We sell warehouse trucks from a catalogue to small factories and distributors, and our dealers service them.
Customers who can't staff a night shift want a driverless forklift stacker that moves pallets between floor, conveyor and rack.

1. Load: 1,000 kg, centred 600 mm from the fork heels. Pallets are 1,200 mm long and 800 or 1,000 mm wide, entered from the short side. Some have a foot boarded all round, and some conveyors have closed fronts, so only the forks may go under or beside a pallet.
2. Forks reach at least 2,700 mm, with a full lift under load in 35 s.
3. It stacks in aisles of 3,200 mm and passes doorways 1,200 mm wide and 2,200 mm high.
4. Empty mass is at most 2,750 kg, for customers' goods lifts.
5. Laden, it travels at 1.3 m/s or more, climbs 2 % slopes and stops within 1.2 m from full speed.
6. Floors are dry indoor concrete, uneven by up to 10 mm, at 5 to 40 °C.
7. It charges itself at our existing 24 V station (29 V, 100 A), in at most 2.5 hours. The station's power shoes, 30 mm wide, stand 168 and 222 mm above the floor on the centre line. Two pilot shoes, 10 mm wide, stand at 195 mm, 46 mm either side of it. Docking may be 15 mm off sideways.
8. People walk nearby. It must be fit for assessment to ISO 3691-4, with a stop within reach on both sides.
9. Forks are interchangeable to ISO 2328 class 2A.
10. A dealer's fitter with a crane and hand tools can take out the battery and tow a dead truck.
11. We expect 200 a year. Build cost should stay under €20,000, and all tooling together under €40,000.

## Design

The boarded pallets settle the first question. A stacker with legs under or beside its forks would be lighter, but its legs can't pass a closed foot or a closed conveyor front. So the forks overhang the front wheels, and the truck carries ballast. I keep the overhang short: the load axle sits 150 mm behind the fork face, and the 220 mm wheels end 40 mm behind that face.

The load centre is then 750 mm ahead of the axle, and the full load tips with 750 kg m.

**Keeping the drive wheel on the ground**

One steered wheel drives, on the centre line 950 mm behind the load axle. The alternative is to drive both front wheels at different speeds. They would have grip in plenty, but need two motors and gearboxes beside the mast, and the empty truck would put its heavy end on castors. One steered wheel costs less. Turned 90°, it swings the truck about the middle of the load axle. I shape the bumper's front as an arc of 1,200 mm about that point. The aisle follows. The far corner of a 1,000 mm wide pallet swings at √(1,350² + 500²) = 1,440 mm, so it takes 1,200 + 1,440 + 200 of clearance = 2,840 mm.

Ballast is plain S235, flame-cut from plate or sawn from bar. Castings would need patterns, and the cost aim has no room for lead. Five slabs of 710 x 625 x 50 mm weigh about 860 kg, centred 605 mm behind the axle. Another 300 kg or so sits on both faces of the bulkhead, 818 and 980 mm back. Together they hold about 800 kg m. With the rest of the truck I estimate 1,270 kg m, which leaves (1,270 - 750) / 0.95 = 547 kg at the drive end, or about 5 kN on the wheel after the castors take their share. Without the bulkhead weights the wheel would lose nearly 3 kN of that.

Two castors steady the corners. Rigid ones could lift the drive wheel off an uneven floor, so these are sprung, with 20 mm of travel at 200 to 300 N.

Laden, the truck weighs about 33.6 kN. A 2 % slope and 2 % of rolling resistance ask 1.34 kN. The motor gives 10 N m continuously; through 20:1, less losses, that is 190 N m, or 1.52 kN at the 125 mm radius. At 1.5 m/s it turns at 2,290 rpm, under its rated 2,400.

Steering is hardest when the truck stands empty, with some 13 kN on the wheel. At a grip of 0.6 and a mean scrub radius of 20 mm that takes about 160 N m. The geared servo motor gives 56 N m, and the 22 to 110 tooth pair makes it 250 N m after losses. A crossed roller ring under one 20 mm plate carries all that turns. The ring's seat and the steering motor's bore are cut in one set-up, because they set the gears' centre distance.

Each load wheel carries about 14 kN laden, on a tread rated for 1,600 kg. Its 40 mm journal sees 14.1 kN x 36 mm, which is 81 MPa in 42CrMo4.

**Three metres from a two-metre mast**

A single mast that lifts to 2,700 mm would not pass a 2,200 mm door. Three stages would add another frame, with its rollers and chains, for height that nobody asked for. I take two stages, 2,000 mm closed. The cylinder lifts the inner mast 1,480 mm, and two leaf chains double that at the forks: 40 + 2 x 1,480 = 3,000 mm.

With no driver to look through the mast, one central cylinder will do. It pushes 2 x (1,000 + 160) + 105 = 2,425 kg, or 23.8 kN. On a 50 mm bore that is 121 bar, and the relief valve opens at 140. Fully out, it is about 3.2 m between its ball seats. Even a 45 mm rod over that whole length would buckle only at 41 kN, against 27.5 kN at the relief valve. The ball seats let it push without bending, so the rollers alone guide the mast.

The rollers are the carriage's tightest point. The load hangs 712 mm ahead of the chains, and the roller pairs stand 353 mm apart: 9.81 x 712 / 353 / 2 = 9.9 kN each. The carriage's own weight brings this to about 10.5 kN, and the rollers bear 12.4 kN in their rolled profile. The profile is bought cut and drilled.

The forks are bought too, forged and proof-tested, 100 x 35 mm. At the heel 4.9 kN x 600 mm gives about 155 MPa, with the groove for the sensor's lead allowed for. They hook onto milled bars, 407 mm over both, to ISO 2328. They latch 680 mm wide over their outsides for 1,000 mm pallets, or 550 mm wide for 800 mm ones.

The mast hangs on two 40 mm trunnions, and its foot is bolted through slots with four M16. The slots take up the errors of two large weldments. Shims at the foot set the mast's lean.

**Sheet, plate and two forming tools**

At 200 a year the chassis is mostly laser-cut plate, bent or rolled where needed, welded and powder-coated black. Edges that a hand meets are broken before the coat. The cover and console are 3 mm ABS, vacuum-formed and trimmed. An injection mould for a shell this large would swallow the tooling budget, while a forming tool is modest. Forming asks for draft and generous radii, and the holes are drilled afterwards in jigs.

**Leads that turn, and leads that dock**

Seven leads go to the motor, brake and encoder, which turn with the wheel. I run them in one free loop above the steering axis, clamped in a comb at each end, so that steering twists the loop and pulls on no terminal. The charging leads pass close by, so they lie on the outer face of a steel guard, away from everything that turns.

The charging plate is acetal with four brass contacts at the station's heights. The power contacts are 144 mm long and the pilots 52 mm, which covers 15 mm of docking error with each shoe's width.

Two stop buttons, three scanners and the bumper's safety edge report to a two-channel safety controller. It drops two contactors in series and opens the brake's supply, so the brake closes whatever the traction controller does.

**Building and servicing it**

The chassis is welded first, then gets its wheels. The drive unit is built on its plate and lowered onto two dowels. Ballast follows, then the complete mast, power unit, battery, electrics, gantry and covers. With cover and console off, the electrical plate faces a window in the bulkhead. With the hood off and its leads and screws undone, the battery lifts straight up. A latching hand lever frees the brake.

**Check against the brief**

The model that follows doesn't yet have the trolley named under service, which holds up its release.

- Load: the estimate puts tipping at 1,270 / 0.75 = about 1,690 kg standing level. Stability at full height is to be tested.
- Pallets: met with the forks set to suit; nothing else reaches past the fork face. The width is changed by hand, which is a weak spot where both sizes are mixed.
- Lift height: met, 2,960 mm, because the pump is stopped 20 mm before the stroke's end. Lift time: 19 s at the pump's nominal 9 l/min and perhaps 27 s laden; to be tested.
- Aisle: met, 2,840 mm. Doorway: met, 1,047 mm over the safety edge's end caps and 2,000 mm high.
- Mass: the estimated sum of the pieces is about 2,430 kg, which is also my nominal figure and under the limit; the truck is to be weighed.
- Speed and slope: met by calculation drive end first, 1.5 m/s. The rolling resistance is assumed.
- Stopping: to be tested. The brake can give 32 x 20 / 0.125 = 5.1 kN, but a stop in 1.2 m from 1.5 m/s needs 3.2 kN from a wheel that carries about 5 kN at rest, and more for the 0.15 m that each 0.1 s costs before the brake closes. That delay and the tyre's grip must be put into the sum before release. Braking drive end first adds load to it. Forks first, braking takes load off, so the truck is held to 0.3 m/s that way. This is the price of the short wheelbase, and the buyer has yet to say whether 1.3 m/s is needed forks first too.
- Uneven floor: met by calculation. With 12 mm of travel the castors would take a 10 mm bump, but if the load wheels, 800 mm apart at their inner edges, stand unevenly too, a castor 330 mm off the centre line can be asked for just over 14 mm (10 + 10 x 330 / 800). On its stop it could lift the drive wheel, the only one with a brake. The 20 mm of travel leaves over 5 mm for the tyres' give and wear. The castors' spring force and height are to be checked on the truck, and the truck tested on such a floor, also with its forks up, since the longer travel lets it lean further before a castor stops it.
- Temperature range: to be tested.
- Charging: contact positions met. 200 Ah at 100 A takes 2 hours; the taper at the end is to be tested.
- ISO 3691-4: to be assessed. Stops on both sides: met, with a button about 1,260 mm above the floor on each.
- Forks to ISO 2328 class 2A: met, 407 mm over the bars, the lower one 76 mm above the forks' underside.
- Service: met for the battery. Towing: not met, because the brake releases by hand, but without power the drive wheel keeps its last angle and can't follow a bend. The truck must get a trolley that carries its drive end, with a rigid bar, since the load wheels have no brakes, and with the forks off, so that they don't dig into the floor; the trolley's seat under the chassis has to be worked out, and towing is then to be tested.
- Cost and tooling: not costed; both totals have to be worked out from suppliers' prices before release. Plate ballast, one drive unit, one cylinder and vacuum-formed covers serve them.

design.py (build123d, millimetres) builds the pieces and their assembly, and ends with product, the parts list, where each made piece names the folder of its shop programs. Its other words: bodies: what moves as one, the first standing still; joins: how the copies of a body hold; joints: a tree, each at 0 in the pose drawn; stops: copies that meet at the end of a range; couples: gears, screws, belts and cables; followers: pushed along until they touch; rolls: how it runs on the floor; springs: their two ends; cables: drawn only; order: each copy with the way it comes from, and how far; show: about six seconds of the product at work; along: threaded on before the wire is fixed; carries: the load of its use; yearly: how many are made in a year; spec: the ratings, loads, sizes and flows of such a product; drives: what moves each axis; tools: tool points with their payload; unit: two parts of one bought reducer or screw. Part 1 of 7:

FILE: design.py
"""Y runs from the drive end to the forks and is 0 at the load axle."""

import functools
import math
from itertools import accumulate, pairwise

from build123d import *


X, Y, Z = Vector(1, 0, 0), Vector(0, 1, 0), Vector(0, 0, 1)
SIDES = (1, -1)
PITCH = {3: 0.5, 4: 0.7, 5: 0.8, 6: 1, 8: 1.25, 10: 1.5, 12: 1.75, 16: 2, 20: 2.5, 22: 1.5, 56: 1.5}
CLEAR = {3: 3.4, 4: 4.5, 5: 5.5, 6: 6.6, 8: 9, 10: 11, 12: 13.5, 16: 17.5, 20: 22}
PORT_PITCH = 1.5  # oil ports, ISO 6149
PLUG_D, PLUG_PITCH, PLUG_NOSE, PLUG_L = 12, 1, 8, 37  # sensor plugs, M12 to IEC 61076-2-101
PANEL_HOLE = 22.5  # for 22 mm panel devices, IEC 60947-5-1
THIN = 2  # sheet of hoods and panels
EDGE_BREAK = 0.4  # on cut edges that lie open to the hand
WASHER_T = 1.6  # ISO 7089, M6

# Chassis
HALF, SIDE_T = 380, 20
INNER = HALF - SIDE_T
FLOOR_Z, FLOOR_T = 60, 15
FLOOR_TOP = FLOOR_Z + FLOOR_T
BULK_Y, BULK_T = -890, 12
BULK_TOP, BULK_EDGE_Z, BULK_CROWN = 1385, 1348, 200
LIFT_EYE = (229, 1357)
WINDOW_HALF, WINDOW_Z, BAY_WINDOW, LOOM_Z = 330, (850, 1195), 215, 1170  # with cover and console off, the bulkhead's window lays every terminal open
TOWER_Y, TOWER_Z, TOWER_T, TOWER_FOOT, LID_T = -650, 1340, 6, 790, 3
TOWER_KNEE_Y, TOWER_BACK_Z, LID_SCREWS_Y = -795, 1298, (-862, -820)
DECK_Z, RAIL_Z, CHEEK_Y = 822, 240, -150
CHEEK = [(58, 50), (58, 140), (-31, 707), (-31, DECK_Z)]
LEAD_SLOT, LEAD_SLOT_SIZE, SPARE_HOLES = (-765, 1116), (62, 32), [(-728, 1031), (-732, 888), (-732, 747), (-810, 1116), (-720, 1116)]
CROSS_Y, CROSS_T = -750, 20
FOOT_Y, FOOT_T = -124, 15
SLABS, SLAB_T, SLAB_HALF, SLAB_TOP, SLAB_ROD, WELD_RELIEF = 5, 50, 355, 700, 295, 15
WEIGHT_X, WEIGHT_W, WEIGHT_RODS_Z, NOSE_ROD, NOSE_ROD_IN = 280, 120, (350, 640), 260, 38  # ballast on both faces of the bulkhead, which keeps the drive wheel loaded
TOWER_WEIGHT_Z, NOSE_WEIGHTS, NOSE_WEIGHT_T, NOSE_WEIGHT_TOP = 85, 3, 60, 745
HOSE_X, HOSE_Z, MAST_LOOM_X, MAST_LOOM_Z, SOUNDER_LEAD_X = -186, 112, -180, 760, 335
HOSE_D, HOSE_BEND, HOSE_END = 16, 75, 45  # lift hose ISO 11237 R17, DN10, 210 bar: its bends on the centre line, and its stiff crimped ends
WALL_HOLE, LEAD_HOLE = 40, 25  # each takes a rubber bush
LOOM_WALL_T, LOOM_WALL_TOP, OVER_SLABS, BATTERY_LEADS_X = 4, 790, 740, (-70, -105, -35)  # plus, minus and bus
SLAB_BOLTS = [(s * 270, z) for s in SIDES for z in (300, 600)]
SKIRT_T, SKIRT_TOP, SKIRT_SEAM = 8, 307, 219
SILL_X, SILL_T, SILL_Z, SILL_TOP_T, SILL_Y = 445, 15, 187, 6, -965
SCAN_GAP_Z, SCAN_GAP_X, SCAN_GAP_Y = 126, 305, -985
WING = [(300, -1127), (396, -1102), (444, -1094)]
FLANK = [(496, -982), (SILL_X, -905)]
SCAN_HOOD = [(506, -1072, 59), (506, -996, 20)]  # the safety edge has its 14 of travel in front of hood and scanner
WING_T = 4
FENDER_R, FENDER_T, FENDER_W, FENDER_FROM, FENDER_TO = 124, 6, 98, 43, 203
HOOD_END_Y, HOOD_FOOT, HOOD_R = -128, 212, 3
HOOD_LIP_HALF, HOOD_LIP_H = 305, 20
HOOD_SLOTS, HOOD_SLOT, HOOD_SLOT_Z = (-541, -236), (105, 30), 772
HOOD_SCREWS = [(-622, 223), (-162, 223)]
BOX_Y, BOX_W, BOX_OUT, BOX_Z0, BOX_Z1, BOX_FOOT, BOX_T = -22, 92, 92, 278, 406, 250, 3
BOX_SCREWS = [(-24, 263), (24, 263)]
BOX_LEAD, EDGE_LEAD = (-20, 384), (340, -425)
BUMPER_Z, BUMPER_D, BUMPER_END, CARRIER_T = 57, 28, -452, 6
BUMPER_PLAN = (1186, 507.5, 0, 60)  # middle line of the safety edge, whose front is the turning circle of 1,200
BUMPER_SCREWS = [(s * x, y) for s in SIDES for x, y in ((130, -1134), (250, -1124), (412, -945), (405, -760), (405, -490))]
CHARGE_Y, CHARGE_Z, CHARGE_W, CHARGE_H, CHARGE_T = -1173, 195, 222, 122, 15
CHARGE_PAD_H, CHARGE_PAD_T = 112, 12
CHARGE_SCREWS = [(s * 62, t * 48) for s in SIDES for t in SIDES]
CONTACT_H, CONTACT_T, CONTACT_SUNK, CONTACT_R = 18, 8, 7, 3.5
CONTACT_SLEEVE = 12  # copper, from a lead's lug to its contact, so that no plastic lies in the joint
POWER_CONTACT, PILOT_CONTACT = (144, 50), (52, 14)  # length, screws from the middle
POWER_CONTACTS, PILOT_CONTACTS = [(0, 27), (0, -27)], [(46, 0), (-46, 0)]
PLATE_Y, PLATE_Z, PLATE_SIZE, PLATE_SCREW = -917, 235, (72, 22), 31

# Load wheels
AXLE_Z, WHEEL_X, WHEEL_W, WHEEL_RIM = 110, 400, 80, 176
WHEEL_BEARING = (40, 80, 18)  # ISO 15, 6208
WHEEL_SEATS = (4, 46)
SEAT_PRESS = 0.03  # N7 on a turning outer ring, which stops on a shoulder and gets retaining compound
TREAD_BOND = 0.1  # primer and bond under a tread, on the diameter
CAP_D, CAP_T, CAP_SUNK, CAP_SCREW_R = 150, 3, 10, 62
STUB_D, STUB_FLANGE, STUB_FLANGE_T, STUB_SCREW = 50, 104, 16, 28
CLIP_GROOVE, CLIP_T = (37.5, 1.85), 1.75  # DIN 471, 40

# Drive and steering unit
STEER_Y, DRIVE_D, DRIVE_W, DRIVE_RIM = -950, 250, 80, 200
DRIVE_WEB, DRIVE_FACE_X, DRIVE_PILOT, DRIVE_PCD = 16, 10, 60, 88
BAY_HALF, BAY_T, BAY_FRONT, WELL_D = 190, 20, -1125, 344
GEAR_Z, GEAR_W, GEAR_BOSS = 302, 25, 2
MODULE, RING_TEETH, PINION_TEETH, BACKLASH, GRINDING = 3, 110, 22, 0.15, 0.15
SLEW_BORE, SLEW_D, SLEW_W, SLEW_RACE, SLEW_PCI, SLEW_PCO, SLEW_SINK = 160, 295, 35, 227.5, 184, 270, 10.8
SLEW_Z = GEAR_Z + GEAR_W + GEAR_BOSS
SLEW_SEAT, SLEW_PLAY, NOSE_PLAY = 2, 0.06, 0.04  # the ring's seat and the steering motor's bore are cut in one set-up, and set the gears' centres
DRIVE_PLATE_Z, DRIVE_PLATE_T = SLEW_Z + SLEW_W - SLEW_SEAT, 20
DRIVE_PLATE_SCREWS = [(s * (BAY_HALF + BAY_T / 2), y) for s in SIDES for y in (-135, -35, 60)]
DOWEL_Y, DOWEL_D, DOWEL_L, DOWEL_IN, DOWEL_TIGHT, DOWEL_FREE = 12, 8, 30, 18, 7.98, 8.03  # two dowels keep the steering's zero when the unit is refitted
DOWEL_SLOT_PLAY, DOWEL_DEEP = 2, 14  # the right dowel has a round hole, the left one a slot that points at it and takes so much error in their pitch
GEARBOX_FLOOR, GEARBOX_ROOM, GEARBOX_THREAD, LAY_X, HELICAL_RATIO, BEVEL_RATIO = 256, (262, 278), 21, 92, 4, 5
MOTOR_ANGLES, FLAG_ANGLES = (120, 210), (-60, 30)  # twelve screws from above draw the gearbox and the ring gear to the slewing ring all round; these four also take the motor
STEER_RANGE, STEER_HARD_STOP, STEER_SWITCH = 90, 98, 99  # the flag's edge trips a limit switch at 94, between the range's end and the hard stop
FLAG_AIM, FLAG_T, FLAG_W, FLAG_R, FLAG_SWITCH_R, FLAG_SWITCH_SCREW, SLEEVE = -45, 8, 24, 172, 145, 13, 20
MOTOR_D, MOTOR_H, MOTOR_FLANGE_T, BRAKE_D, BRAKE_H, BRAKE_PCD, ENCODER_H = 156, 240, 12, 148, 55, 132, 34
RELEASE_Z, RELEASE_R, RELEASE_PIN, RELEASE_L, RELEASE_ANGLE = 20, 78, 8, 160, 10  # the brake's hand lever: lifted so far and latched, it lets a dead truck be towed
PINION_ANGLE, PINION_W, PINION_BORE, KEY = 135, 31, 22, 6  # key to DIN 6885
STEER_FLANGE, STEER_FLANGE_T, STEER_SCREW, STEER_NOSE, STEER_H = 100, 12, 38, 70, 290
CASTER_X, CASTER_Y, CASTER_Z, CASTER_D, CASTER_TRAIL, CASTER_SCREW, SHELF_T = 300, -985, 240, 100, 30, 38, 15
CASTER_PLATE_T, CASTER_CROWN, CASTER_TRAVEL = 14, 140, 20

# Leads in the steering bay
HEAVY, PHASE, DATA, SIGNAL, FINE = 11, 10, 6, 4, 3  # 35 mm2; 25 mm2; screened, or 6 mm2; two to six cores; thin cores, or coaxial
COMB_T, COMB_SQUEEZE, COMB_PLAY = 15, 0.5, 0.2  # a comb's grooves are so much shallower than its leads, and so much wider
COMB_SLEEVE, COMB_FLANGE = 10, (14, 1)  # a steel sleeve takes each screw's preload off the plastic
LOOP_COMB, LOOP_COMB_SCREW = (104, 20), 44
LOOP_LEADS = {"release": (-33, SIGNAL), "encoder": (-25, DATA), "U": (-14, PHASE), "V": (0, PHASE), "W": (14, PHASE), "speed": (25, DATA), "brake": (33, SIGNAL)}  # groove and diameter
LOOP_Z, LOOP_TOP, LOOP_R, LOOP_END = 1080, 1170, 89, 58  # the fixed comb and the loop's crown; the turning comb, from the steering axis and over the brake
BRACKET_T, BRACKET_STEM, BRACKET_HEAD, BRACKET_SCREWS = 4, 48, 22, [(-14, 1212), (14, 1212)]
LOOP_ARM_W, LOOP_ARM_SCREWS = 36, [(-10, -58), (10, -58)]
DUCT_X, DUCT_W, DUCT_KNEE, DUCT_LEAN, DUCT_TOP, DUCT_FOOT_X = 160, 60, 370, 8, 804, 25  # the guard between the charging leads and all that turns
DUCT_SCREWS_Z, DUCT_FLANGE_SCREWS, DUCT_HOLE, DUCT_WASHER_T = (322, 348), [(240, 826), (275, 826)], 10, 3
DUCT_COMB, DUCT_COMB_X, DUCT_COMBS_UP, DUCT_COMB_Y = (58, 15), 90, (30, 185, 340), -945  # the combs on its foot, along its slope and on its top
DUCT_LEADS = {"plus": (-20, PHASE), "pilot1": (-9, SIGNAL), "pilot2": (9, SIGNAL), "minus": (20, PHASE)}
CLIP_LOOP = (-12, 3.5)  # a clip's lead, from its screw and off the wall
WALL_LEADS_X, WALL_CLIPS_Z = (112, 183, -196), (440, 660)  # the steering switches' leads come down the cross wall
PLATE_LEAD_X, PLATE_CLIPS = 183, [(1, 100), (1, -70), (-1, 30), (-1, -70)]  # and two go on along the drive plate's edges, outside the flag's sweep: side, y

# Mast
RAIL_D, RAIL_W, RAIL_WEB, RAIL_TRACK, RAIL_LEAD_IN = 103.2, 40, 7.7, 70.8, 2  # mast profile Standard 1 NbV, the mate of roller 4.055
MAST_X, MAST_BACK = 310, -84
MAST_Y = MAST_BACK + RAIL_D / 2
MAST_Z0, MAST_Z1, MAST_FOOT_T = 55, 1990, 20
FOOT_WEB_W, FOOT_WEB_T = 260, 20
FOOT_HOLES = [(s * 180, MAST_Y) for s in SIDES]  # the foot is held by these while its edges are broken
STAGE_X, STAGE_Y, STAGE_Z1, STAGE_TOP_T, STAGE_TIE = 266, MAST_Y + 6, 1972, 20, (20, 30)
STROKE = 1480
TOP_RESERVE = 10  # over the carriage when the piston is at the gland
TIE_T, TIE_H, TIES_Z = 15, 80, (220, 900, 1645)
UPPER_TIE_T, UPPER_TIE_HALF, TIE_PAD = 20, 300, (30, 18)
TIE_HOLES, UPRIGHT_HOLE_Z = [(-119, 1631), (-93, 1631)], 1896
PLUG_WASHER_T = 5  # it keeps the plug screw's tip 2.7 under the face that the side guides run on
MAST_BOLT_X, MAST_BOLT_PITCH, MAST_SLOT, SLOT_PLATE = 240, 80, (24, 32), (130, 56, 6)  # slots in the foot wall take the errors of both weldments
SHIM, SHIM_TAB, THICK_SHIM, THIN_SHIM = (124, 44), (30, 60), 2, 1  # 2 to 16 of shims set the mast about its trunnions, 1.6 mrad a mm, from plumb to a degree back
SHIM_PACK = 2 * THICK_SHIM + THIN_SHIM
LOWER_TIE_T = MAST_BACK - FOOT_Y - SHIM_PACK
CAP_PLATE = [(-162, 2000, 4), (23, 2000, 4), (23, 1851, 4), (-35, 1851, 10), (-162, 1938, 6)]
CAP_HOLES, CAP_HOLE_Z, CAP_PLATE_T, CAP_BAR = [(-92, 16), (0, 22)], 1953, 20, (25, 60)  # holes: y, diameter
TRUNNION_Y, TRUNNION_D, BLOCK_L, BLOCK_W, BLOCK_H, BLOCK_X, BLOCK_SCREW = -74, 40, 90, 45, 40, 347.5, 33
TRUNNION_Z = DECK_Z + BLOCK_H + 0.5
TRUNNION_COLLAR = (60, 3)
BLOCK_SINK, PAD_T, PAD_Y, PAD_Z = (17.5, 11), 10, (-112, -12), (812, 936)
SEAT_W, SEAT_H = 25, 40
ROLLER_D, ROLLER_W, ROLLER_STUD = 70.1, 23, 35  # combined roller 4.055, which bears 12.4 kN in its profile and gets 10.5 under the rated load
STAGE_ROLLERS_Z, CARRIAGE_ROLLERS_Z = (92, 478), (92, 445)
LIFT_Y, BARREL_D, BORE, ROD_D, BARREL_TOP, GLAND_D = -17, 65, 50, 45, 1745, 56
BALL_BORE, BALL_SEAT_BORE, BALL_D, BALL_H, BALL_R, BALL_STACK = 25, 28, 44, 8.2, 32, 12  # DIN 6319 C and D, M24, at both ends: the cylinder only pushes, and the rollers alone guide the mast
END_PIN, END_PILOT, KEEPER_GROOVE = 24, (27.8, 3), (18, 10)  # the keeper screw stands free in the rod's groove
ROD_NECK, PORT_X, PORT_Z, PORT_BOSS, PORT_SEAT = (30, 1762, 1777), -40, 85, 28, (17.8, 2.4)  # the port's flat and O-ring seat are to ISO 6149-1, M16x1.5
HEAD_Z, HEAD_W, HEAD_D, HEAD_SOCKET, HEAD_SCREW, HEAD_EDGE, SHEAVE_Z = 1795, 45, 90, (25, 30), 25, 0.8, 1880
HEAD_POCKET_W, HEAD_POCKET_R, HEAD_POCKETS = 33, 8.5, [(1803, 1938, 28), (1850, 1910, 40)]  # from, to, depth
HEAD_HOLE, HEAD_HOLE_Z, HEAD_SINK = 5, 1922, (20, 12.5)
CHAIN_BEARING, CABLE_BEARING, SHEAVE_SPACER = (35, 72, 27), (35, 72, 17), 25  # ISO 15, 3207 and 6207
SHEAVE_D, SHEAVE_W, CHAIN_R, CHAIN_T, CHAIN_W = 116, 38, 55, 12, 25
GUARD_R, GUARD_T, GUARD_W, GUARD_LEG_X, END_WASHER_T = 63, 4, 36, 28, 15  # 5 over the rims: neither a slack chain nor a lead gets out
LEAD_D, GROOVE_X = 6, 8
CHAIN_X = HEAD_W / 2 + SHEAVE_SPACER + CHAIN_BEARING[2] / 2
CABLE_X = CHAIN_X + CHAIN_BEARING[2] / 2 + SHEAVE_SPACER + CABLE_BEARING[2] / 2
YOKE_Z, YOKE_T, YOKE_HALF = 1605, 20, 150
SADDLE_HALF, SADDLE_SCREW, SADDLE_EAR, LEAD_NOTCH = 60, 48, 27, 26
SADDLE_PLAY, SADDLE_FLOAT, STAGE_TIE_RELIEF = 4, 8, (76, 8)  # the barrel has play all round, and so much more forward, where the laden mast takes it
CLAMP_SIZE, CLAMP_SCREW, CLAMP_SPACER, GRIP_D = (60, 20, 45), 22, 70, 10
LEAD_GATE = 6.5  # a lead goes into its clamp from the side, with its plugs on
GUIDE_POST, GUIDE_D, GUIDE_L, TENSION_TRAVEL = 60, 8, 50, (-10, 17)  # the blocks on the yoke slide, and springs keep the leads taut as the chains stretch
SPRING_D, SPRING_WIRE, SPRING_COILS, SPRING_FREE, SPRING_FLOOR = 11, 1, 12, 52, 4
CLAMP_Z = YOKE_Z + YOKE_T + CLAMP_SPACER
SWITCH_X, SWITCH_Z, SWITCH_ARM_T = -199, 1770, 4
LEVER_PIVOT, LEVER_OUT, LEVER_L, LEVER_ROLLER, LEVER_FREE = (52, 16), 25, 52, 18, 22  # the free lever points so many degrees below level
CAM_X, CAM_W, CAM_T, CAM_Z, CAM_RAMP = -230, 30, 20, (1630, 1800), 30  # on the inner mast: it holds the switch pressed while the forks are under 300
REEL_X, REEL_SCREW, WIRE_Y, WIRE_EYE_Z = -140, 30, -45, 400  # the height encoder's wire ends on the carriage

# Carriage and forks, to ISO 2328 class 2A
BAR_Y, BAR_T, BAR_H, BAR_HALF = 70, 40, 100, 365
LIP, LIP_H, LIP_ANGLE, LIP_ROOT = 16, 13, 20, 3
CARRIAGE_Z0, CARRIAGE_H = 81, 407
CARRIAGE_Z1 = CARRIAGE_Z0 + CARRIAGE_H
BARS_Z = (CARRIAGE_Z0 + BAR_H / 2, CARRIAGE_Z1 - BAR_H / 2)
CHEEK_X, CHEEK_T, CHEEK_FOOT, LUG_Z, LUG_T = 222, 20, 62, 150, 20
FORK_X, FORK_W, FORK_T, FORK_TIP_T, FORK_TOP, FORK_LONG, SHANK_T, SHANK_TOP = 290, 100, 35, 28, 40, 1065, 40, 543
FORK_FACE = BAR_Y + BAR_T + SHANK_T
FORK_END = FORK_FACE + FORK_LONG
FORK_SLOT, FORK_GROOVE = (955, 22, 90, 9, 6), (8, 24)  # y, z, length, width, depth; width, height of its floor
FORK_EYE, FORK_EYE_D = (1100, 31), 8
HOOK_D, HOOK_TOP, HOOK_REACH, HOOK_PLAY, HOOK_DROP = 35, 38, 10, 0.4, 1.5  # the lower hook hangs clear of its lip, so that a fork slides on a welded carriage
TIP_LONG, TIP_T, TIP_W, TIP_SCREW, TIP_SENSOR_Y = 62, 8, 70, 14, FORK_END + 24
NOTCHES_X, LATCH_NOTCH, LATCH_Y = (-FORK_X, -225, 225, FORK_X), (16, 10), 98  # open through the lip, so that no load hangs on the pin; the forks latch 680 or 550 wide
LATCH_D, LATCH_PIN = 20, 15.5  # its thread and its pin
REST_T, REST_W, REST_Y, REST_KNEE, REST_TOP, REST_HALF, RUNG_Z, REST_BARS_X = 6, 30, 92, 822, 940, 298, 608, (-240, -80, 80, 240)
REST_BEND, REST_EDGE = 8, 1  # inside radius of the frame's bends, and the round edges of its flat bar
REST_WASHER_T = 2.5  # ISO 7093, M10
REST_SCREW, CAMERA_SCREW, FORK_SOCKET_X, FORK_SOCKET, FORK_SOCKET_SCREW = 22, 52, 155, (30, 18, 20), 14
LOAD_SENSOR_Z, SENSOR_PLATE_T = FORK_TOP + 10, 4  # its beam meets the deck of a pallet on the forks

# Gantry
POST_X, POST, POST_WALL, POST_FOOT, HEAD_LEADS_Z = 144, 40, 3, 1310, 1750
POST_Y = BULK_Y - POST / 2
BEAM_Z, BEAM_D, BEAM_SCREWS_X = 1365, 30, (-100, 0, 100)
APRON_TOP, APRON_SCREW_Z = 1350, 1336
BRIDGE_Z, BRIDGE_T, BRIDGE_HALF, BRIDGE_FRONT, BRIDGE_SLOPE, BRIDGE_LEG, BRIDGE_LIP = 1810, 3, 120, -1028, 60, 106, 34
SPOT_TAB = (36, 56)  # half width and depth of the lip under the front lamp
LIDAR_Y, LEVEL, LEVEL_T, LEVEL_GAP, LEVEL_SCREW, LIDAR_SCREW = -970, 104, 12, 4, 42, 28
LIDAR_PLAN, LIDAR_SEAM, LIDAR_SHOULDER, LIDAR_PLUG_Z = (106, 112, 32), (34, 6), (57, 8), 24  # seam and shoulder: height at the middle, and rise toward the back
SCANNER_W, SCANNER_D, SCANNER_H, SCANNER_BEVEL, SCANNER_SCREW, SCANNER_PAD, SCANNER_EYE_Y = 80, 80, 52, 10, 34, 8, -4
DISPLAY, DISPLAY_Z, CRADLE_HALF, CRADLE_D = (54, 22), 30, 53, 92
SCANNER_AT, SCANNER_TURN = (453, -1041), 72
TOP_SCANNER_AT, TOP_SCANNER_TILT, CRADLE_SCREWS = (0, -1046, 1714), 32, [(10, 36), (36, 36)]
SPOT_Z, SPOT_SCREW, AERIAL_AT, AERIAL_SCREW = 1668, (9, -27), 52, 11
SPOT_LEAD = (12, 30)  # its hole, and how far above the lamp's foot
PENDANT_Y, PENDANT_Z, PENDANT_TILT, HOLDER_SCREW = -818, 1288, 20, 22

# Under the covers
PUMP_X, PUMP_Y, PUMP_Z, PUMP_SCREW, PUMP_PORTS, PUMP_FLANGE_SCREW, PUMP_SINK = -265, -230, 480, 30, (44, 22), 52, 20
BATTERY_X, BATTERY_Y, BATTERY, BATTERY_SCREW = 85, -300, (420, 260, 440), (225, 80)  # unplugged, it lifts straight out
CONNECTOR_X, CONNECTOR, CONNECTOR_POLE, CONNECTOR_SCREWS = 60, (130, 56, 26), 13, [(-48, 0), (-22, 0)]
PANEL_Z, PANEL, PANEL_T, STANDOFF = 1035, (680, 500), 6, 15
PANEL_Y = TOWER_Y - TOWER_T - STANDOFF - PANEL_T
PANEL_SCREWS = [(s * 322, t * 232) for s in SIDES for t in SIDES]
# name: place on the electrical plate, size, terminals
DEVICES = {"Traction controller": ((0, -160), (200, 140, 65), "plus key enable minus brake encoder U V W bus"),
           "Pump controller": ((-215, -160), (150, 120, 60), "valve enable plus M1 M2 minus bus key"),
           "Steering driver": ((215, -160), (140, 100, 45), "key plus minus enable bus motor encoder left home right"),
           "Main fuse": ((-285, -10), (70, 34, 36), "in out"),
           "Main contactor": ((-180, -10), (70, 60, 80), "coil in mirror out"),
           "Second contactor": ((-75, -10), (70, 60, 80), "coil in mirror out"),
           "Charge contactor": ((30, -10), (70, 60, 80), "out coil in"),
           "Brake relay": ((128, -10), (56, 40, 50), "in coil mirror out"),
           "Control fuse": ((-270, 46), (44, 22, 24), "in out"),
           "Steering fuse": ((-160, 46), (44, 22, 24), "out in"),
           "Precharge resistor": ((-66, 46), (50, 22, 16), "in out"),
           "Charge fuse": ((30, 46), (44, 22, 24), "out in"),
           "Minus bar": ((85, -65), (130, 26, 30), "pump traction battery charge steering converter"),
           "Converter": ((250, -10), (120, 70, 40), "plus minus key out"),
           "Computer": ((-195, 130), (220, 130, 55), "aerial2 aerial1 lidar screen service1 service2 supply camera load drives pilot battery safety board"),
           "Safety controller": ((46, 130), (196, 100, 70), "stop2 scanner3 scanner2 pressure limit height angle tip2 tip1 pendant start stop1 supply computer "
                                                             "main mirror1 second mirror2 release pump speed charge traction brake mirror3 edge steering scanner1")}
BOARD_AT, BOARD, BOARD_T, BOARD_SCREW, BOARD_SPACER = (235, 105), (140, 100), 1.6, (65, 45), 10
BOARD_PLUGS = {**{tag: (17 * (k - 3), 38) for k, tag in enumerate("lamp2 lamp1 spot2 spot3 spot1 sounder2 sounder1".split())},
               **{tag: (32 * k - 48, -38) for k, tag in enumerate("control computer safety inlet".split())}}

# Plan outlines of the drive end: (front's distance from the load axle, half width at the bulkhead, splay of the sides, corner radius)
FRONT_R = 1000
SKIRT_PLAN = (1168, 407, 1, 80)
WAIST_PLAN = (1167, 383, 4, 80)
CHEST_PLAN = (1132, 383, 4, 80)
CONSOLE_PLAN = (1129, 371, 4, 70)
# White cover
COVER_WALL = 3
COVER_Z, COVER_TOP = 310, 1212
FLARE_Z0, FLARE_Z1 = 342, 386
EAR_Y, EAR_Z, EAR_TOP, EAR_R = -804, 279, 374, 45
EAR_KNEE_Y = -1020
ROLL_R, ROLL_ANGLE = 24, 60
SCOOP = [(0, 1008), (120, 1010), (220, 1017), (305, 1027), (362, 1043), (400, 1076), (418, 1125), (432, 1152), (460, 1167), (535, 1187), (636, 1212)]  # foot of the rolled edge: (way round from the middle, height)
NOTCH = [(BULK_Y, 1009), (-980, 970), (-968, 662), (BULK_Y, 577)]
NOTCH_R = 20
SEAM = 1
# Console
CONSOLE_WALL = 3
CONSOLE_Z, CREASE_Z, CONSOLE_DRAFT = 1005, 1197, 3.2
CONSOLE_RAKE = 11  # crease and top rise toward the bulkhead
BAND_H, BAND_FRONT, BAND_SIDE = 64, 34, 26
TRAY_Z, TRAY_HALF, TRAY_BACK, TRAY_R, TRAY_SLOPE = 1240, 250, -985, 45, 55
SCREEN_TILT, SCREEN_Y = 41, -1060
DESK_HALF, DESK_LONG, DESK_R = 108, 142, 8
CREASE_R, RIM_R, TRAY_BLEND, DESK_BLEND = 7, 6, 9, 3
COVER_SCREW, EAR_SCREW = (-908, 1105), (-836, 312)
TAB_RELIEF = [(0, -24), (-6, -16, 9), (-6, 16, 9), (0, 24)]  # in the back edge behind the upper screw; its slopes are the router's
STOP_AT = (-978, 0.5)  # y, and share of the band's height
SCREEN, SCREEN_UP, SCREEN_SCREW = (222, 144, 16), 80, (80, 42)
CONSOLE_BLOCK, CONSOLE_BLOCK_AT, ARM_T, TAB_T = (30, 20), (180, -1030), 10, 6
LAMP_VIEW, LENS_T, LENS_RISE = 45, 2, 7
LAMP = [(-106, 1046, 2), (-40, 1062, 40), (-6, 1088, 30), (8, 1158, 6), (-42, 1142, 40)]  # seen square on, from the middle of the corner
LAMP_RIBS, LED_AT, LED_D = [((-86, 1056), (-46, 1116), (-2, 1148)), ((-68, 1060), (-38, 1098), (-4, 1126))], (-22, 1091), 12
SIDE_PANEL_X, SIDE_PANEL_Y, SIDE_PANEL_Z, SIDE_PANEL_LEG, SIDE_PANEL_SCREWS = 368, -1000, (545, 1003), 24, (353, (590, 975))
STRIP_Y, STRIP_Z, STRIP = -922, (920, 868, 817, 765), (44, 250)


def sin(angle):
    return math.sin(math.radians(angle))


def cos(angle):
    return math.cos(math.radians(angle))


def tan(angle):
    return math.tan(math.radians(angle))


def polar(r, angle):
    return r * cos(angle), r * sin(angle)


def corners(a, b=None):
    return [(s * a, t * (a if b is None else b)) for s in SIDES for t in SIDES]


def seat(point, way, across=None):
    """The place at point whose z runs along way."""
    return Plane(point, across, way).location if across else Plane(point, z_dir=way).location


def outline(points, plane=Plane.XY):
    """A closed sketch through (u, v) or (u, v, corner radius)."""
    with BuildSketch() as shape:
        turn = sum(a[0] * b[1] - b[0] * a[1] for a, b in pairwise([*points, points[0]]))
        Polygon(*[p[:2] for p in points[:: 1 if turn > 0 else -1]], align=None)
        for point in points:
            if point[2:]:
                fillet(shape.vertices().sort_by_distance(point[:2])[0], point[2])
    return plane * shape.sketch


def folded(points, thick, radius, plane=Plane.XY):
    """Section of a sheet that lies left of the line through points, bent at that inside radius."""
    ways = [(Vector(b) - Vector(a)).normalized() for a, b in pairwise(points)]
    lefts = [Z.cross(w) for w in ways]
    mitres = [lefts[0], *[(a + b) / (1 + a.dot(b)) for a, b in pairwise(lefts)], lefts[-1]]
    radii = [((), ()), *[((radius + thick,), (radius,))[:: 1 if a.cross(b).Z > 0 else -1] for a, b in pairwise(ways)], ((), ())]
    near = [(*p, *r[0]) for p, r in zip(points, radii)]
    far = [(p[0] + m.X * thick, p[1] + m.Y * thick, *r[1]) for p, m, r in zip(points, mitres, radii)]
    return outline(near + far[::-1], plane)


def brushed(sheet, thick):
    """A bent sheet whose outline and slots are rounded on both faces, by brushing the flat blank; the brush passes over short notches."""
    with BuildPart() as piece:
        add(sheet)
        cut = piece.faces().filter_by(lambda face: face.area < thick * face.outer_wire().length / 2 and not any(e.is_closed for e in face.edges()))
        rims = [edge for face in cut for edge in face.edges()]
        fillet([e for e in rims if rims.count(e) == 1 and e.length > 5 * thick], EDGE_BREAK)
    return piece.part


def block(xs, ys, zs, mode=Mode.ADD):
    """Adds or cuts a box between two values on each axis."""
    with Locations((sum(xs) / 2, sum(ys) / 2, sum(zs) / 2)):
        Box(*[abs(b - a) for a, b in (xs, ys, zs)], mode=mode)


def boss(d, points, way, length, mode=Mode.ADD):
    """Adds round bosses that stand on points."""
    with Locations(*[seat(p, way) for p in points]):
        Cylinder(d / 2, length, align=(Align.CENTER, Align.CENTER, Align.MIN), mode=mode)


def drill(d, points, way, depth):
    boss(d, points, way, depth, Mode.SUBTRACT)


def tap(d, points, way, depth):
    """Blind threads, with the core drilled three pitches deeper."""
    drill(d, points, way, depth)
    drill(round(d - PITCH[d] + 0.01, 1), points, way, depth + 3 * PITCH[d])


def turn(profile):
    """Revolves (radius, z) points about z."""
    revolve(outline(profile, Plane.XZ), Axis.Z)


def ring_profile(bore, outer, low, high, edge=0.5):
    """A ring's section with its four edges broken."""
    a, b = bore / 2, outer / 2
    return [(a + edge, low), (b - edge, low), (b, low + edge), (b, high - edge), (b - edge, high), (a + edge, high), (a, high - edge), (a, low + edge)]


def teeth(count):
    """Outline of an involute spur gear with a tooth on +x."""
    # the hob's tip rounds the roots, which are drawn sharp
    pitch = MODULE * count / 2
    base, root, tip = pitch * cos(20), pitch - 1.25 * MODULE, pitch + MODULE
    involute = lambda r: math.degrees(math.tan(a := math.acos(min(base / r, 1))) - a)
    half = lambda r: 90 / count - math.degrees(BACKLASH / 2 / pitch) + involute(pitch) - involute(r)
    flank, edges = (max(base, root), pitch, tip), []
    for k in range(count):
        at = lambda r, side, tooth=k: polar(r, 360 * tooth / count + side * half(r))
        edges += [Edge.make_three_point_arc(*[at(r, side) for r in flank]) for side in SIDES]
        edges += [Edge.make_line(at(tip, -1), at(tip, 1)), Edge.make_line(at(root, 1), at(root, -1, k + 1))]
        edges += [Edge.make_line(at(root, side), at(base, side)) for side in SIDES if base > root]
    return Face(Wire(edges))


def corner_of(plan, front_r=FRONT_R):
    """Centre of a plan's corner arc, and the angle from the middle at which that arc begins."""
    front, half, splay, r = plan
    x, y = half - r * cos(splay), BULK_Y + r * sin(splay) + front - front_r
    along = x * sin(splay) + y * cos(splay)
    run = along + math.sqrt(along**2 - x * x - y * y + (front_r - r) ** 2)
    x, y = x - run * sin(splay), y - run * cos(splay)
    return x, y + front_r - front, math.degrees(math.atan2(x, -y))


def on_plan(plan, u, back, front_r=FRONT_R):
    """Point and outward normal on a plan: u runs 0 to 1 over the front, to 2 round the corner, to 3 along the side as far as y = back."""
    front, half, splay, r = plan
    x, y, begin = corner_of(plan, front_r)
    angle = begin * u if u < 1 else begin + (90 - splay - begin) * min(u - 1, 1)
    normal = Vector(sin(angle), -cos(angle))
    if u < 1:
        return Vector(0, front_r - front) + normal * front_r, normal
    point = Vector(x, y) + normal * r
    return point + Vector(tan(splay), 1) * (back - point.Y) * max(u - 2, 0), normal


def between(a, b, share):
    return tuple(p + (q - p) * share for p, q in zip(a, b))


def inset(plan, front, side=None):
    side = front if side is None else side
    return plan[0] - front, plan[1] - side / cos(plan[2]), plan[2], plan[3] - min(front, side)


COVER_BACK = EAR_Y + 24


def cover_plan(z):
    if z >= FLARE_Z1:
        return between(WAIST_PLAN, CHEST_PLAN, (z - FLARE_Z1) / (COVER_TOP - FLARE_Z1))
    share = max(z - FLARE_Z0, 0) / (FLARE_Z1 - FLARE_Z0)
    return between(SKIRT_PLAN, WAIST_PLAN, (1 - cos(180 * share)) / 2)


def cover_point(way, z, wall=0):
    """Point of the cover's plain wall, so far round from the middle and at that height, and its normal."""
    x, y, begin = corner_of(CHEST_PLAN)
    front, corner = math.radians(begin) * FRONT_R, math.radians(90 - CHEST_PLAN[2] - begin) * CHEST_PLAN[3]
    u = way / front if way < front else 1 + (way - front) / corner if way < front + corner else 2 + (way - front - corner) / (SCOOP[-1][0] - front - corner)
    point, normal = on_plan(cover_plan(z), u, COVER_BACK)
    lean = (on_plan(cover_plan(z + 0.1), u, COVER_BACK)[0] - on_plan(cover_plan(z - 0.1), u, COVER_BACK)[0]).dot(normal) / 0.2
    normal = (normal - Vector(0, 0, lean)).normalized()
    return point + Vector(0, 0, z) - normal * wall, normal


@functools.cache
def scoop_stations():
    """Stations along the foot of the rolled edge, closer where it turns: (way, height, slope in degrees)."""
    line = Edge.make_spline([Vector(p) for p in SCOOP])
    shares = [k / 12 * 0.36 for k in range(12)] + [0.36 + k / 36 * 0.44 for k in range(36)] + [0.8 + k / 6 * 0.2 for k in range(7)]
    return [((line @ s).X, (line @ s).Y, math.degrees(math.atan2((line % s).Y, (line % s).X)) if 0 < s < 0.999 else 0) for s in shares]


def roll_point(station, angle, wall=0, beyond=0):
    """Point of the rolled edge, so many degrees round its radius and so far beyond on the tangent."""
    way, z, slope = station
    up = (ROLL_R - wall) * sin(angle) + beyond * cos(angle)
    return cover_point(way - up * sin(slope), z + up * cos(slope), ROLL_R - (ROLL_R - wall) * cos(angle) + beyond * sin(angle))[0]


def both_sides(points):
    """A smooth line through points and their mirror images, which ends on the cover's back plane."""
    points = [*points[:-1], Vector(points[-1].X, COVER_BACK, points[-1].Z)]
    points = [Vector(-p.X, p.Y, p.Z) for p in points[:0:-1]] + points
    ways = [0, *accumulate(math.dist(a[:2], b[:2]) for a, b in pairwise(scoop_stations()))]
    return Wire([Edge.make_spline(points, parameters=[-w for w in ways[:0:-1]] + ways)])


@functools.cache
def cover_body(wall):
    """The solid under the cover's outside, or so far within it."""
    stations = scoop_stations()
    level = lambda z: both_sides([cover_point(s[0], z, wall)[0] for s in stations])
    flare = [level(FLARE_Z0 + (FLARE_Z1 - FLARE_Z0) * k / 8) for k in range(9)]
    roll = [both_sides([roll_point(s, ROLL_ANGLE * k / 4, wall) for s in stations]) for k in range(5)]
    edge = [roll_point(s, ROLL_ANGLE, wall, 22) for s in stations]
    foot, ledge = level(EAR_Z - 30 - wall), both_sides(edge)
    ridge = both_sides([Vector(p.X * 0.7, COVER_BACK + (p.Y - COVER_BACK) * 0.2, COVER_TOP + 50 - wall) for p in edge])
    faces = [f for band in ([foot, flare[0]], flare, [flare[-1], roll[0]], roll, [roll[-1], ledge], [ledge, ridge]) for f in Shell.make_loft(band, len(band) == 2).faces()]
    chords = [Edge.make_line(w @ 0, w @ 1) for w in (foot, ridge)]
    ends = [e for f in faces for e in f.edges() if all(abs(v.Y - COVER_BACK) < 0.01 for v in (e @ 0, e @ 0.5, e @ 1))]
    caps = [Face(Wire([*w.edges(), c])) for w, c in zip((foot, ridge), chords)] + [Face(Wire.combine(ends + chords, 0.01)[0])]
    return Solid(Shell(faces + caps)).fix()


def plan_wire(plan, back, z, rake=0, front_r=FRONT_R):
    """A closed plan outline at height z in front, rising by rake toward the back."""

    def at(u, side):
        point = on_plan(plan, u, back, front_r)[0]
        return Vector(side * point.X, point.Y, z + (point.Y + CONSOLE_PLAN[0]) * tan(rake))

    return Wire([Edge.make_line(at(3, -1), at(2, -1)), Edge.make_three_point_arc(at(2, -1), at(1.5, -1), at(1, -1)), Edge.make_three_point_arc(at(1, -1), at(0, 1), at(1, 1)),
                 Edge.make_three_point_arc(at(1, 1), at(1.5, 1), at(2, 1)), Edge.make_line(at(2, 1), at(3, 1)), Edge.make_line(at(3, 1), at(3, -1))])


# ---------------------------------------------------------------- Cover and console

SCOOP_PLAN = (CONSOLE_PLAN[0], CONSOLE_PLAN[1] - 3, CONSOLE_PLAN[2], CONSOLE_PLAN[3] - 1)  # the rolled edge is trimmed to this, just clear of the console
COVER_END = BULK_Y - SEAM
COVER_SIDE = [(EAR_KNEE_Y, COVER_Z), (EAR_Y, EAR_Z), (EAR_Y, EAR_TOP, EAR_R), (COVER_END, EAR_TOP, 9), (COVER_END, NOTCH[3][1]), (*NOTCH[2], NOTCH_R), (*NOTCH[1], NOTCH_R), (COVER_END, NOTCH[0][1]),
              *[(COVER_END + y, COVER_SCREW[1] + z, *r) for y, z, *r in TAB_RELIEF], (COVER_END, COVER_TOP)]


def cover_seat(y, z, side, wall=0):
    """The place on the cover's flat side at (y, z), or so far within it."""
    plan = cover_plan(z)
    normal = Vector(side * cos(plan[2]), -sin(plan[2]))
    return seat(Vector(side * (plan[1] + (y - BULK_Y) * tan(plan[2])), y, z) - normal * wall, normal, Z)


COVER_SEATS = [cover_seat(*at, s) for at in (COVER_SCREW, EAR_SCREW) for s in SIDES]


def cover_blank():
    """The cover as it comes off the forming tool, with the scoop cut out."""
    with BuildPart() as cover:
        add(cover_body(0))
        add(cover_body(COVER_WALL), mode=Mode.SUBTRACT)
        extrude(Face(plan_wire(SCOOP_PLAN, EAR_Y + 50, CONSOLE_Z - 20)), 400, dir=Z, mode=Mode.SUBTRACT)
    return cover.part


def make_cover():
    with BuildPart() as cover:
        add(cover_blank())
        extrude(outline([(-1200, COVER_Z), *COVER_SIDE, (-1200, COVER_TOP)], Plane.YZ), 500, both=True, mode=Mode.INTERSECT)
        with Locations(*COVER_SEATS):
            Cylinder(CLEAR[6] / 2, 4 * COVER_WALL, mode=Mode.SUBTRACT)
    return cover.part


CREASE_PLAN = inset(CONSOLE_PLAN, (CREASE_Z - CONSOLE_Z) * tan(CONSOLE_DRAFT))
DESK = Plane((0, SCREEN_Y, TRAY_Z), (1, 0, 0), (0, -sin(SCREEN_TILT), cos(SCREEN_TILT)))


def console_shell(wall):
    """The console's plain body without tray and desk, or so far within it."""
    back = BULK_Y + 30 + wall
    foot = plan_wire(inset(CONSOLE_PLAN, wall - (20 + wall) * tan(CONSOLE_DRAFT)), back + 20, CONSOLE_Z - 20 - wall)
    crease = plan_wire(inset(CREASE_PLAN, wall), back + 4, CREASE_Z - 0.2 * wall, CONSOLE_RAKE)
    top = plan_wire(inset(CREASE_PLAN, BAND_FRONT + 0.6 * wall, BAND_SIDE + 0.67 * wall), back, CREASE_Z + BAND_H - wall / cos(CONSOLE_RAKE), CONSOLE_RAKE)
    return Solid.make_loft([foot, crease, top], True)


def creases(part):
    """The sharp edges of the console's upper part."""
    edges = part.edges().filter_by(lambda e: min((e @ 0).Z, (e @ 1).Z) > CONSOLE_Z and min((e @ 0).Y, (e @ 1).Y) < BULK_Y)
    normals = lambda e: [face.normal_at(e @ 0.5) for face in part.faces() if e in face.edges()]
    return edges.filter_by(lambda e: len(pair := normals(e)) == 2 and pair[0].get_angle(pair[1]) > 6)


@functools.cache
def console_body(wall):
    spread = wall * tan(TRAY_SLOPE / 2)
    with BuildPart() as desk:
        top_y, top_z = SCREEN_Y + DESK_LONG * cos(SCREEN_TILT), TRAY_Z + DESK_LONG * sin(SCREEN_TILT)
        drop = top_z - TRAY_Z + 15
        with BuildSketch(Plane.YZ):
            Polygon((top_y, top_z), (top_y - drop / tan(SCREEN_TILT), top_z - drop), (top_y + drop / 2, top_z - drop), align=None)
        extrude(amount=2 * DESK_HALF, both=True)
        for side in (1, -1):
            split(bisect_by=Plane((side * DESK_HALF, 0, top_z), z_dir=(side * cos(12), 0, sin(12))), keep=Keep.BOTTOM)
        fillet(desk.edges().filter_by(lambda e: e.center().Z > top_z - drop + 1), DESK_R)
        if wall:
            offset(amount=-wall)
    with BuildPart() as tray:
        for rise in (0, 90):
            grow = spread + rise / tan(TRAY_SLOPE)
            with BuildSketch(Plane.XY.offset(TRAY_Z - wall + rise)), Locations((0, TRAY_BACK - 150)):
                RectangleRounded(2 * (TRAY_HALF + grow), 300 + 2 * grow, TRAY_R + grow)
        loft(ruled=True)
        fillet(tray.faces().sort_by(Axis.Z)[0].edges(), TRAY_BLEND + wall)
    with BuildPart() as body:
        add(console_shell(wall))
        fillet(creases(body.part), CREASE_R - wall)
        add(tray.part, mode=Mode.SUBTRACT)
        fillet(creases(body.part), RIM_R - wall)
        add(desk.part)
        fillet(creases(body.part), DESK_BLEND + wall)
    return body.part


@functools.cache
def console_seat(point, way):
    """The place where a line from point along way first meets the console's plain body."""
    hit, normal = console_shell(0).find_intersection_points(Axis(point, way))[0]
    return seat(hit, normal, normal.cross(Z))


def lamp_view(side):
    """The plane that looks square on a corner of the console."""
    x, y, begin = corner_of(CONSOLE_PLAN)
    return Plane((side * x, y, 0), (side * cos(LAMP_VIEW), sin(LAMP_VIEW), 0), (sin(LAMP_VIEW), -side * cos(LAMP_VIEW), 0))


STOP_Z = CREASE_Z + (STOP_AT[0] + CONSOLE_PLAN[0]) * tan(CONSOLE_RAKE) + STOP_AT[1] * BAND_H
STOP_SEATS = [console_seat((s * 500, STOP_AT[0], STOP_Z), (-s, 0, 0)) for s in SIDES]
LED_SEATS = [console_seat(tuple(lamp_view(s).from_local_coords((*LED_AT, s * 200))), tuple(lamp_view(s).z_dir * -s)) for s in SIDES]
SCREEN_SEAT = DESK.location * Pos(0, SCREEN_UP)
SCREEN_SEATS = [SCREEN_SEAT * Pos(p) for p in corners(*SCREEN_SCREW)]


def console_holes():
    """Those under the posts break through the back edge, so that the console slides off the gantry's leads."""
    ledge = CREASE_Z + BAND_H + (POST_Y + CONSOLE_PLAN[0]) * tan(CONSOLE_RAKE)
    return [*[(PANEL_HOLE, p) for p in STOP_SEATS], *[(LED_D + 0.2, p) for p in LED_SEATS], *[(CLEAR[4], p) for p in SCREEN_SEATS], (25, SCREEN_SEAT), *[(32, Pos(s * POST_X, POST_Y + 7, ledge)) for s in SIDES]]


def make_console():
    with BuildPart() as console:
        add(console_body(0))
        add(console_body(CONSOLE_WALL), mode=Mode.SUBTRACT)
        split(bisect_by=Plane.XY.offset(CONSOLE_Z))
        split(bisect_by=Plane.XZ.offset(-COVER_END))
        for d, place in console_holes():
            with Locations(place):
                Cylinder(d / 2, 6 * CONSOLE_WALL, mode=Mode.SUBTRACT)
    return console.part


def lamp_prism(side, margin=0):
    with BuildSketch() as shape:
        add(outline(LAMP))
        if margin:
            offset(amount=-margin)
    return Solid.extrude(lamp_view(side) * shape.face(), lamp_view(side).z_dir * side * 150)


def make_lamp_lens_right():
    with BuildPart() as hollow:
        add(console_shell(LENS_T - LENS_RISE))
        add(lamp_prism(1, LENS_T), mode=Mode.INTERSECT)
    with BuildPart() as lens:
        add(console_shell(-LENS_RISE))
        add(lamp_prism(1), mode=Mode.INTERSECT)
        add(hollow.part, mode=Mode.SUBTRACT)
        add(console_shell(-0.1), mode=Mode.SUBTRACT)
    return lens.part


def make_lamp_reflector_right():
    with BuildPart() as ribs:
        for points in LAMP_RIBS:
            with BuildSketch(lamp_view(1)):
                SlotArc(Edge.make_three_point_arc(*points), 5)
            extrude(amount=150)
        add(console_shell(-4.2), mode=Mode.INTERSECT)
    with BuildPart() as reflector:
        add(console_shell(-2))
        add(ribs.part)
        add(lamp_prism(1, LENS_T + 0.6), mode=Mode.INTERSECT)
        add(console_shell(-0.1), mode=Mode.SUBTRACT)
        with Locations(LED_SEATS[0]):
            Cylinder(LED_D / 2 + 2, 20, mode=Mode.SUBTRACT)
    return reflector.part


def other_hand(make):
    with BuildPart() as piece:
        add(mirror(make(), Plane.YZ, mode=Mode.PRIVATE))
    return piece.part


def make_lamp_lens_left():
    return other_hand(make_lamp_lens_right)


def make_lamp_reflector_left():
    return other_hand(make_lamp_reflector_right)


def make_console_block():
    with BuildPart() as piece:
        width, high = CONSOLE_BLOCK
        block((-width / 2, width / 2), (-width / 2, width / 2), (0, high))
        drill(6, [(0, 0, 0)], Z, high)
    return piece.part

def make_console_arm():
    with BuildPart() as arm:
        block((-20, 20), (-20, BULK_Y - CONSOLE_BLOCK_AT[1]), (-ARM_T, 0))
        drill(CLEAR[6], [(0, 0, 0)], -Z, ARM_T)
    return arm.part


def make_cover_tab():
    """Stands on the bulkhead, under the cover's upper screw; it is welded at its ends and on its inner side only."""
    with BuildPart() as tab:
        reach = (BULK_Y - COVER_SCREW[0]) / cos(CHEST_PLAN[2]) - (COVER_WALL + TAB_T) * tan(CHEST_PLAN[2])
        block((-15, 15), (-reach, 12), (-TAB_T, 0))
        drill(6, [(0, 0, 0)], -Z, TAB_T)
    return tab.part


EAR_BOSS = (abs(cover_seat(*EAR_SCREW, 1, COVER_WALL).position.X) - HALF) - 0.2


def make_ear_boss():
    with BuildPart() as piece:
        boss(20, [(0, 0, 0)], Z, EAR_BOSS)
        drill(6, [(0, 0, 0)], Z, EAR_BOSS)
    return piece.part


def side_panel(holes):
    low, high = SIDE_PANEL_Z
    with BuildPart() as panel:
        extrude(folded([(SIDE_PANEL_X, SIDE_PANEL_Y), (SIDE_PANEL_X, BULK_Y), (SIDE_PANEL_X - SIDE_PANEL_LEG, BULK_Y)], THIN, THIN, Plane.XY.offset(low)), high - low)
        drill(CLEAR[6], [(SIDE_PANEL_SCREWS[0], BULK_Y, z) for z in SIDE_PANEL_SCREWS[1]], -Y, THIN)
        if holes:
            drill(PANEL_HOLE, [(SIDE_PANEL_X, STRIP_Y, z) for z in STRIP_Z], -X, THIN)
    return panel.part


def make_side_panel_right():
    return side_panel(True)


def make_side_panel_left():
    return other_hand(lambda: side_panel(False))


STRIP_MIDDLE = (STRIP_Z[0] + STRIP_Z[-1]) / 2


def make_switch_strip():
    with BuildPart() as strip:
        with BuildSketch():
            RectangleRounded(*STRIP, 4)
        extrude(amount=THIN)
        drill(PANEL_HOLE, [(0, z - STRIP_MIDDLE, 0) for z in STRIP_Z], Z, THIN)
    return strip.part


# ---------------------------------------------------------------- Chassis

BULK_BACK = BULK_Y + BULK_T
BAY_OUT = BAY_HALF + BAY_T
MAST_BOLTS = [s * MAST_BOLT_PITCH / 2 for s in SIDES]
MAST_BOLTS_X = [s * MAST_BOLT_X + x for s in SIDES for x in MAST_BOLTS]
WALL_CLIPS = [seat((x - math.copysign(1, x) * CLIP_LOOP[0], CROSS_Y, z), -Y, Z * -math.copysign(1, x)) for x in WALL_LEADS_X for z in WALL_CLIPS_Z]
BOX_SEATS = [seat((s * HALF, BOX_Y, 0), X * s, Y * s) for s in SIDES]
PUMP_SCREWS = [(PUMP_X + s * PUMP_SCREW, PUMP_Z) for s in SIDES]
BATTERY_SCREWS = [(BATTERY_X + x, BATTERY_Y + y) for x, y in corners(*BATTERY_SCREW)]
WEIGHT_RODS = [(s * WEIGHT_X, z) for s in SIDES for z in WEIGHT_RODS_Z]
FOOT_WALL_HOLES = [(MAST_LOOM_X, MAST_LOOM_Z), (HOSE_X, HOSE_Z)]
LOOM_WALL_HOLES = [(x, MAST_LOOM_Z) for x in (MAST_LOOM_X, PUMP_X)]
LEAD_HOLES = [(x, OVER_SLABS) for x in (*BATTERY_LEADS_X, SOUNDER_LEAD_X, -SOUNDER_LEAD_X)]


def make_floor():
    with BuildPart() as floor:
        extrude(Face(plan_wire(SKIRT_PLAN, BULK_Y, 0)), FLOOR_T, dir=Z)
        block((SILL_T - SILL_X, SILL_X - SILL_T), (SILL_Y, FOOT_Y), (0, FLOOR_T))
        drill(WELL_D, [(0, STEER_Y, 0)], Z, FLOOR_T)  # steered square and unscrewed through the charging pad's window, the drive wheel drops out here
        drill(168, [(s * CASTER_X, CASTER_Y, 0) for s in SIDES], Z, FLOOR_T)
        drill(8, [(*p, 0) for p in BUMPER_SCREWS + BATTERY_SCREWS], Z, FLOOR_T)
        drill(LEAD_HOLE, [(*EDGE_LEAD, 0)], Z, FLOOR_T)
    return floor.part


def make_side_plate():
    across = lambda points: [(0, *p) for p in points]
    with BuildPart() as plate:
        extrude(outline([(BULK_BACK, FLOOR_TOP), (FOOT_Y, FLOOR_TOP), (FOOT_Y, CHEEK[0][1]), (*CHEEK[0], 20), *CHEEK[1:], (HOOD_END_Y + 2, DECK_Z), (HOOD_END_Y + 2, DECK_Z - 5), (CHEEK_Y, DECK_Z - 5),
                         (CHEEK_Y, RAIL_Z, 30), (TOWER_Y, RAIL_Z, 30), (TOWER_Y, TOWER_BACK_Z), (TOWER_KNEE_Y, TOWER_Z, 10), (BULK_BACK, TOWER_Z)], Plane.YZ), SIDE_T)
        with BuildSketch(Plane.YZ), Locations(LEAD_SLOT):
            SlotOverall(*LEAD_SLOT_SIZE)
        extrude(amount=SIDE_T, mode=Mode.SUBTRACT)
        drill(STUB_D + 0.4, across([(0, AXLE_Z)]), X, SIDE_T)
        drill(CLEAR[12], across((y, AXLE_Z + z) for y, z in corners(STUB_SCREW)), X, SIDE_T)
        drill(6, across(HOOD_SCREWS + SPARE_HOLES + [(PENDANT_Y + s * HOLDER_SCREW, PENDANT_Z - 32) for s in SIDES] + [(BOX_Y + y, z) for y, z in BOX_SCREWS]), X, SIDE_T)
        drill(LEAD_HOLE, across([(BOX_Y + BOX_LEAD[0], BOX_LEAD[1])]), X, SIDE_T)  # the sounder's lead
        tap(6, [(SIDE_T / 2, y, TOWER_Z) for y in LID_SCREWS_Y], -Z, 14)
    return plate.part


def make_bulkhead():
    right = [(BAY_OUT, FLOOR_TOP), (HALF, FLOOR_TOP), (HALF, BULK_EDGE_Z, 3), (BULK_CROWN, BULK_TOP, 300)]
    window = [(WINDOW_HALF, WINDOW_Z[1], 30), (WINDOW_HALF, WINDOW_Z[0], 30), (BAY_WINDOW, WINDOW_Z[0], 10), (BAY_WINDOW, DRIVE_PLATE_Z - 5), (BAY_OUT, DRIVE_PLATE_Z - 5)]
    half = window + right
    front = lambda points: [(x, 0, z) for x, z in points]
    pairs = lambda x, zs: front((s * x, z) for s in SIDES for z in zs)
    with BuildPart() as wall:
        extrude(outline(half + [(-p[0], *p[1:]) for p in half[::-1]], Plane.XZ), -BULK_T)
        drill(22, pairs(LIFT_EYE[0], LIFT_EYE[1:]), Y, BULK_T)
        drill(CLEAR[20], front(WEIGHT_RODS), Y, BULK_T)
        drill(8, front((x, BEAM_Z) for x in BEAM_SCREWS_X), Y, BULK_T)
        drill(6, pairs(*SIDE_PANEL_SCREWS) + pairs(340, [1335]) + front(BRACKET_SCREWS + DUCT_FLANGE_SCREWS), Y, BULK_T)
    return wall.part


def slab_outline(half):
    """A plate across the chassis, clear of the welds at its lower corners."""
    right = [(half - WELD_RELIEF, FLOOR_TOP), (half, FLOOR_TOP + WELD_RELIEF), (half, SLAB_TOP)]
    return outline(right + [(-x, z) for x, z in right[::-1]], Plane.XZ)


def make_cross_wall():
    with BuildPart() as wall:
        extrude(slab_outline(INNER), -CROSS_T)
        drill(20, [(x, 0, z) for x, z in SLAB_BOLTS], Y, CROSS_T)
        tap(6, [place.position - Y * CROSS_Y for place in WALL_CLIPS], Y, 13)
    return wall.part
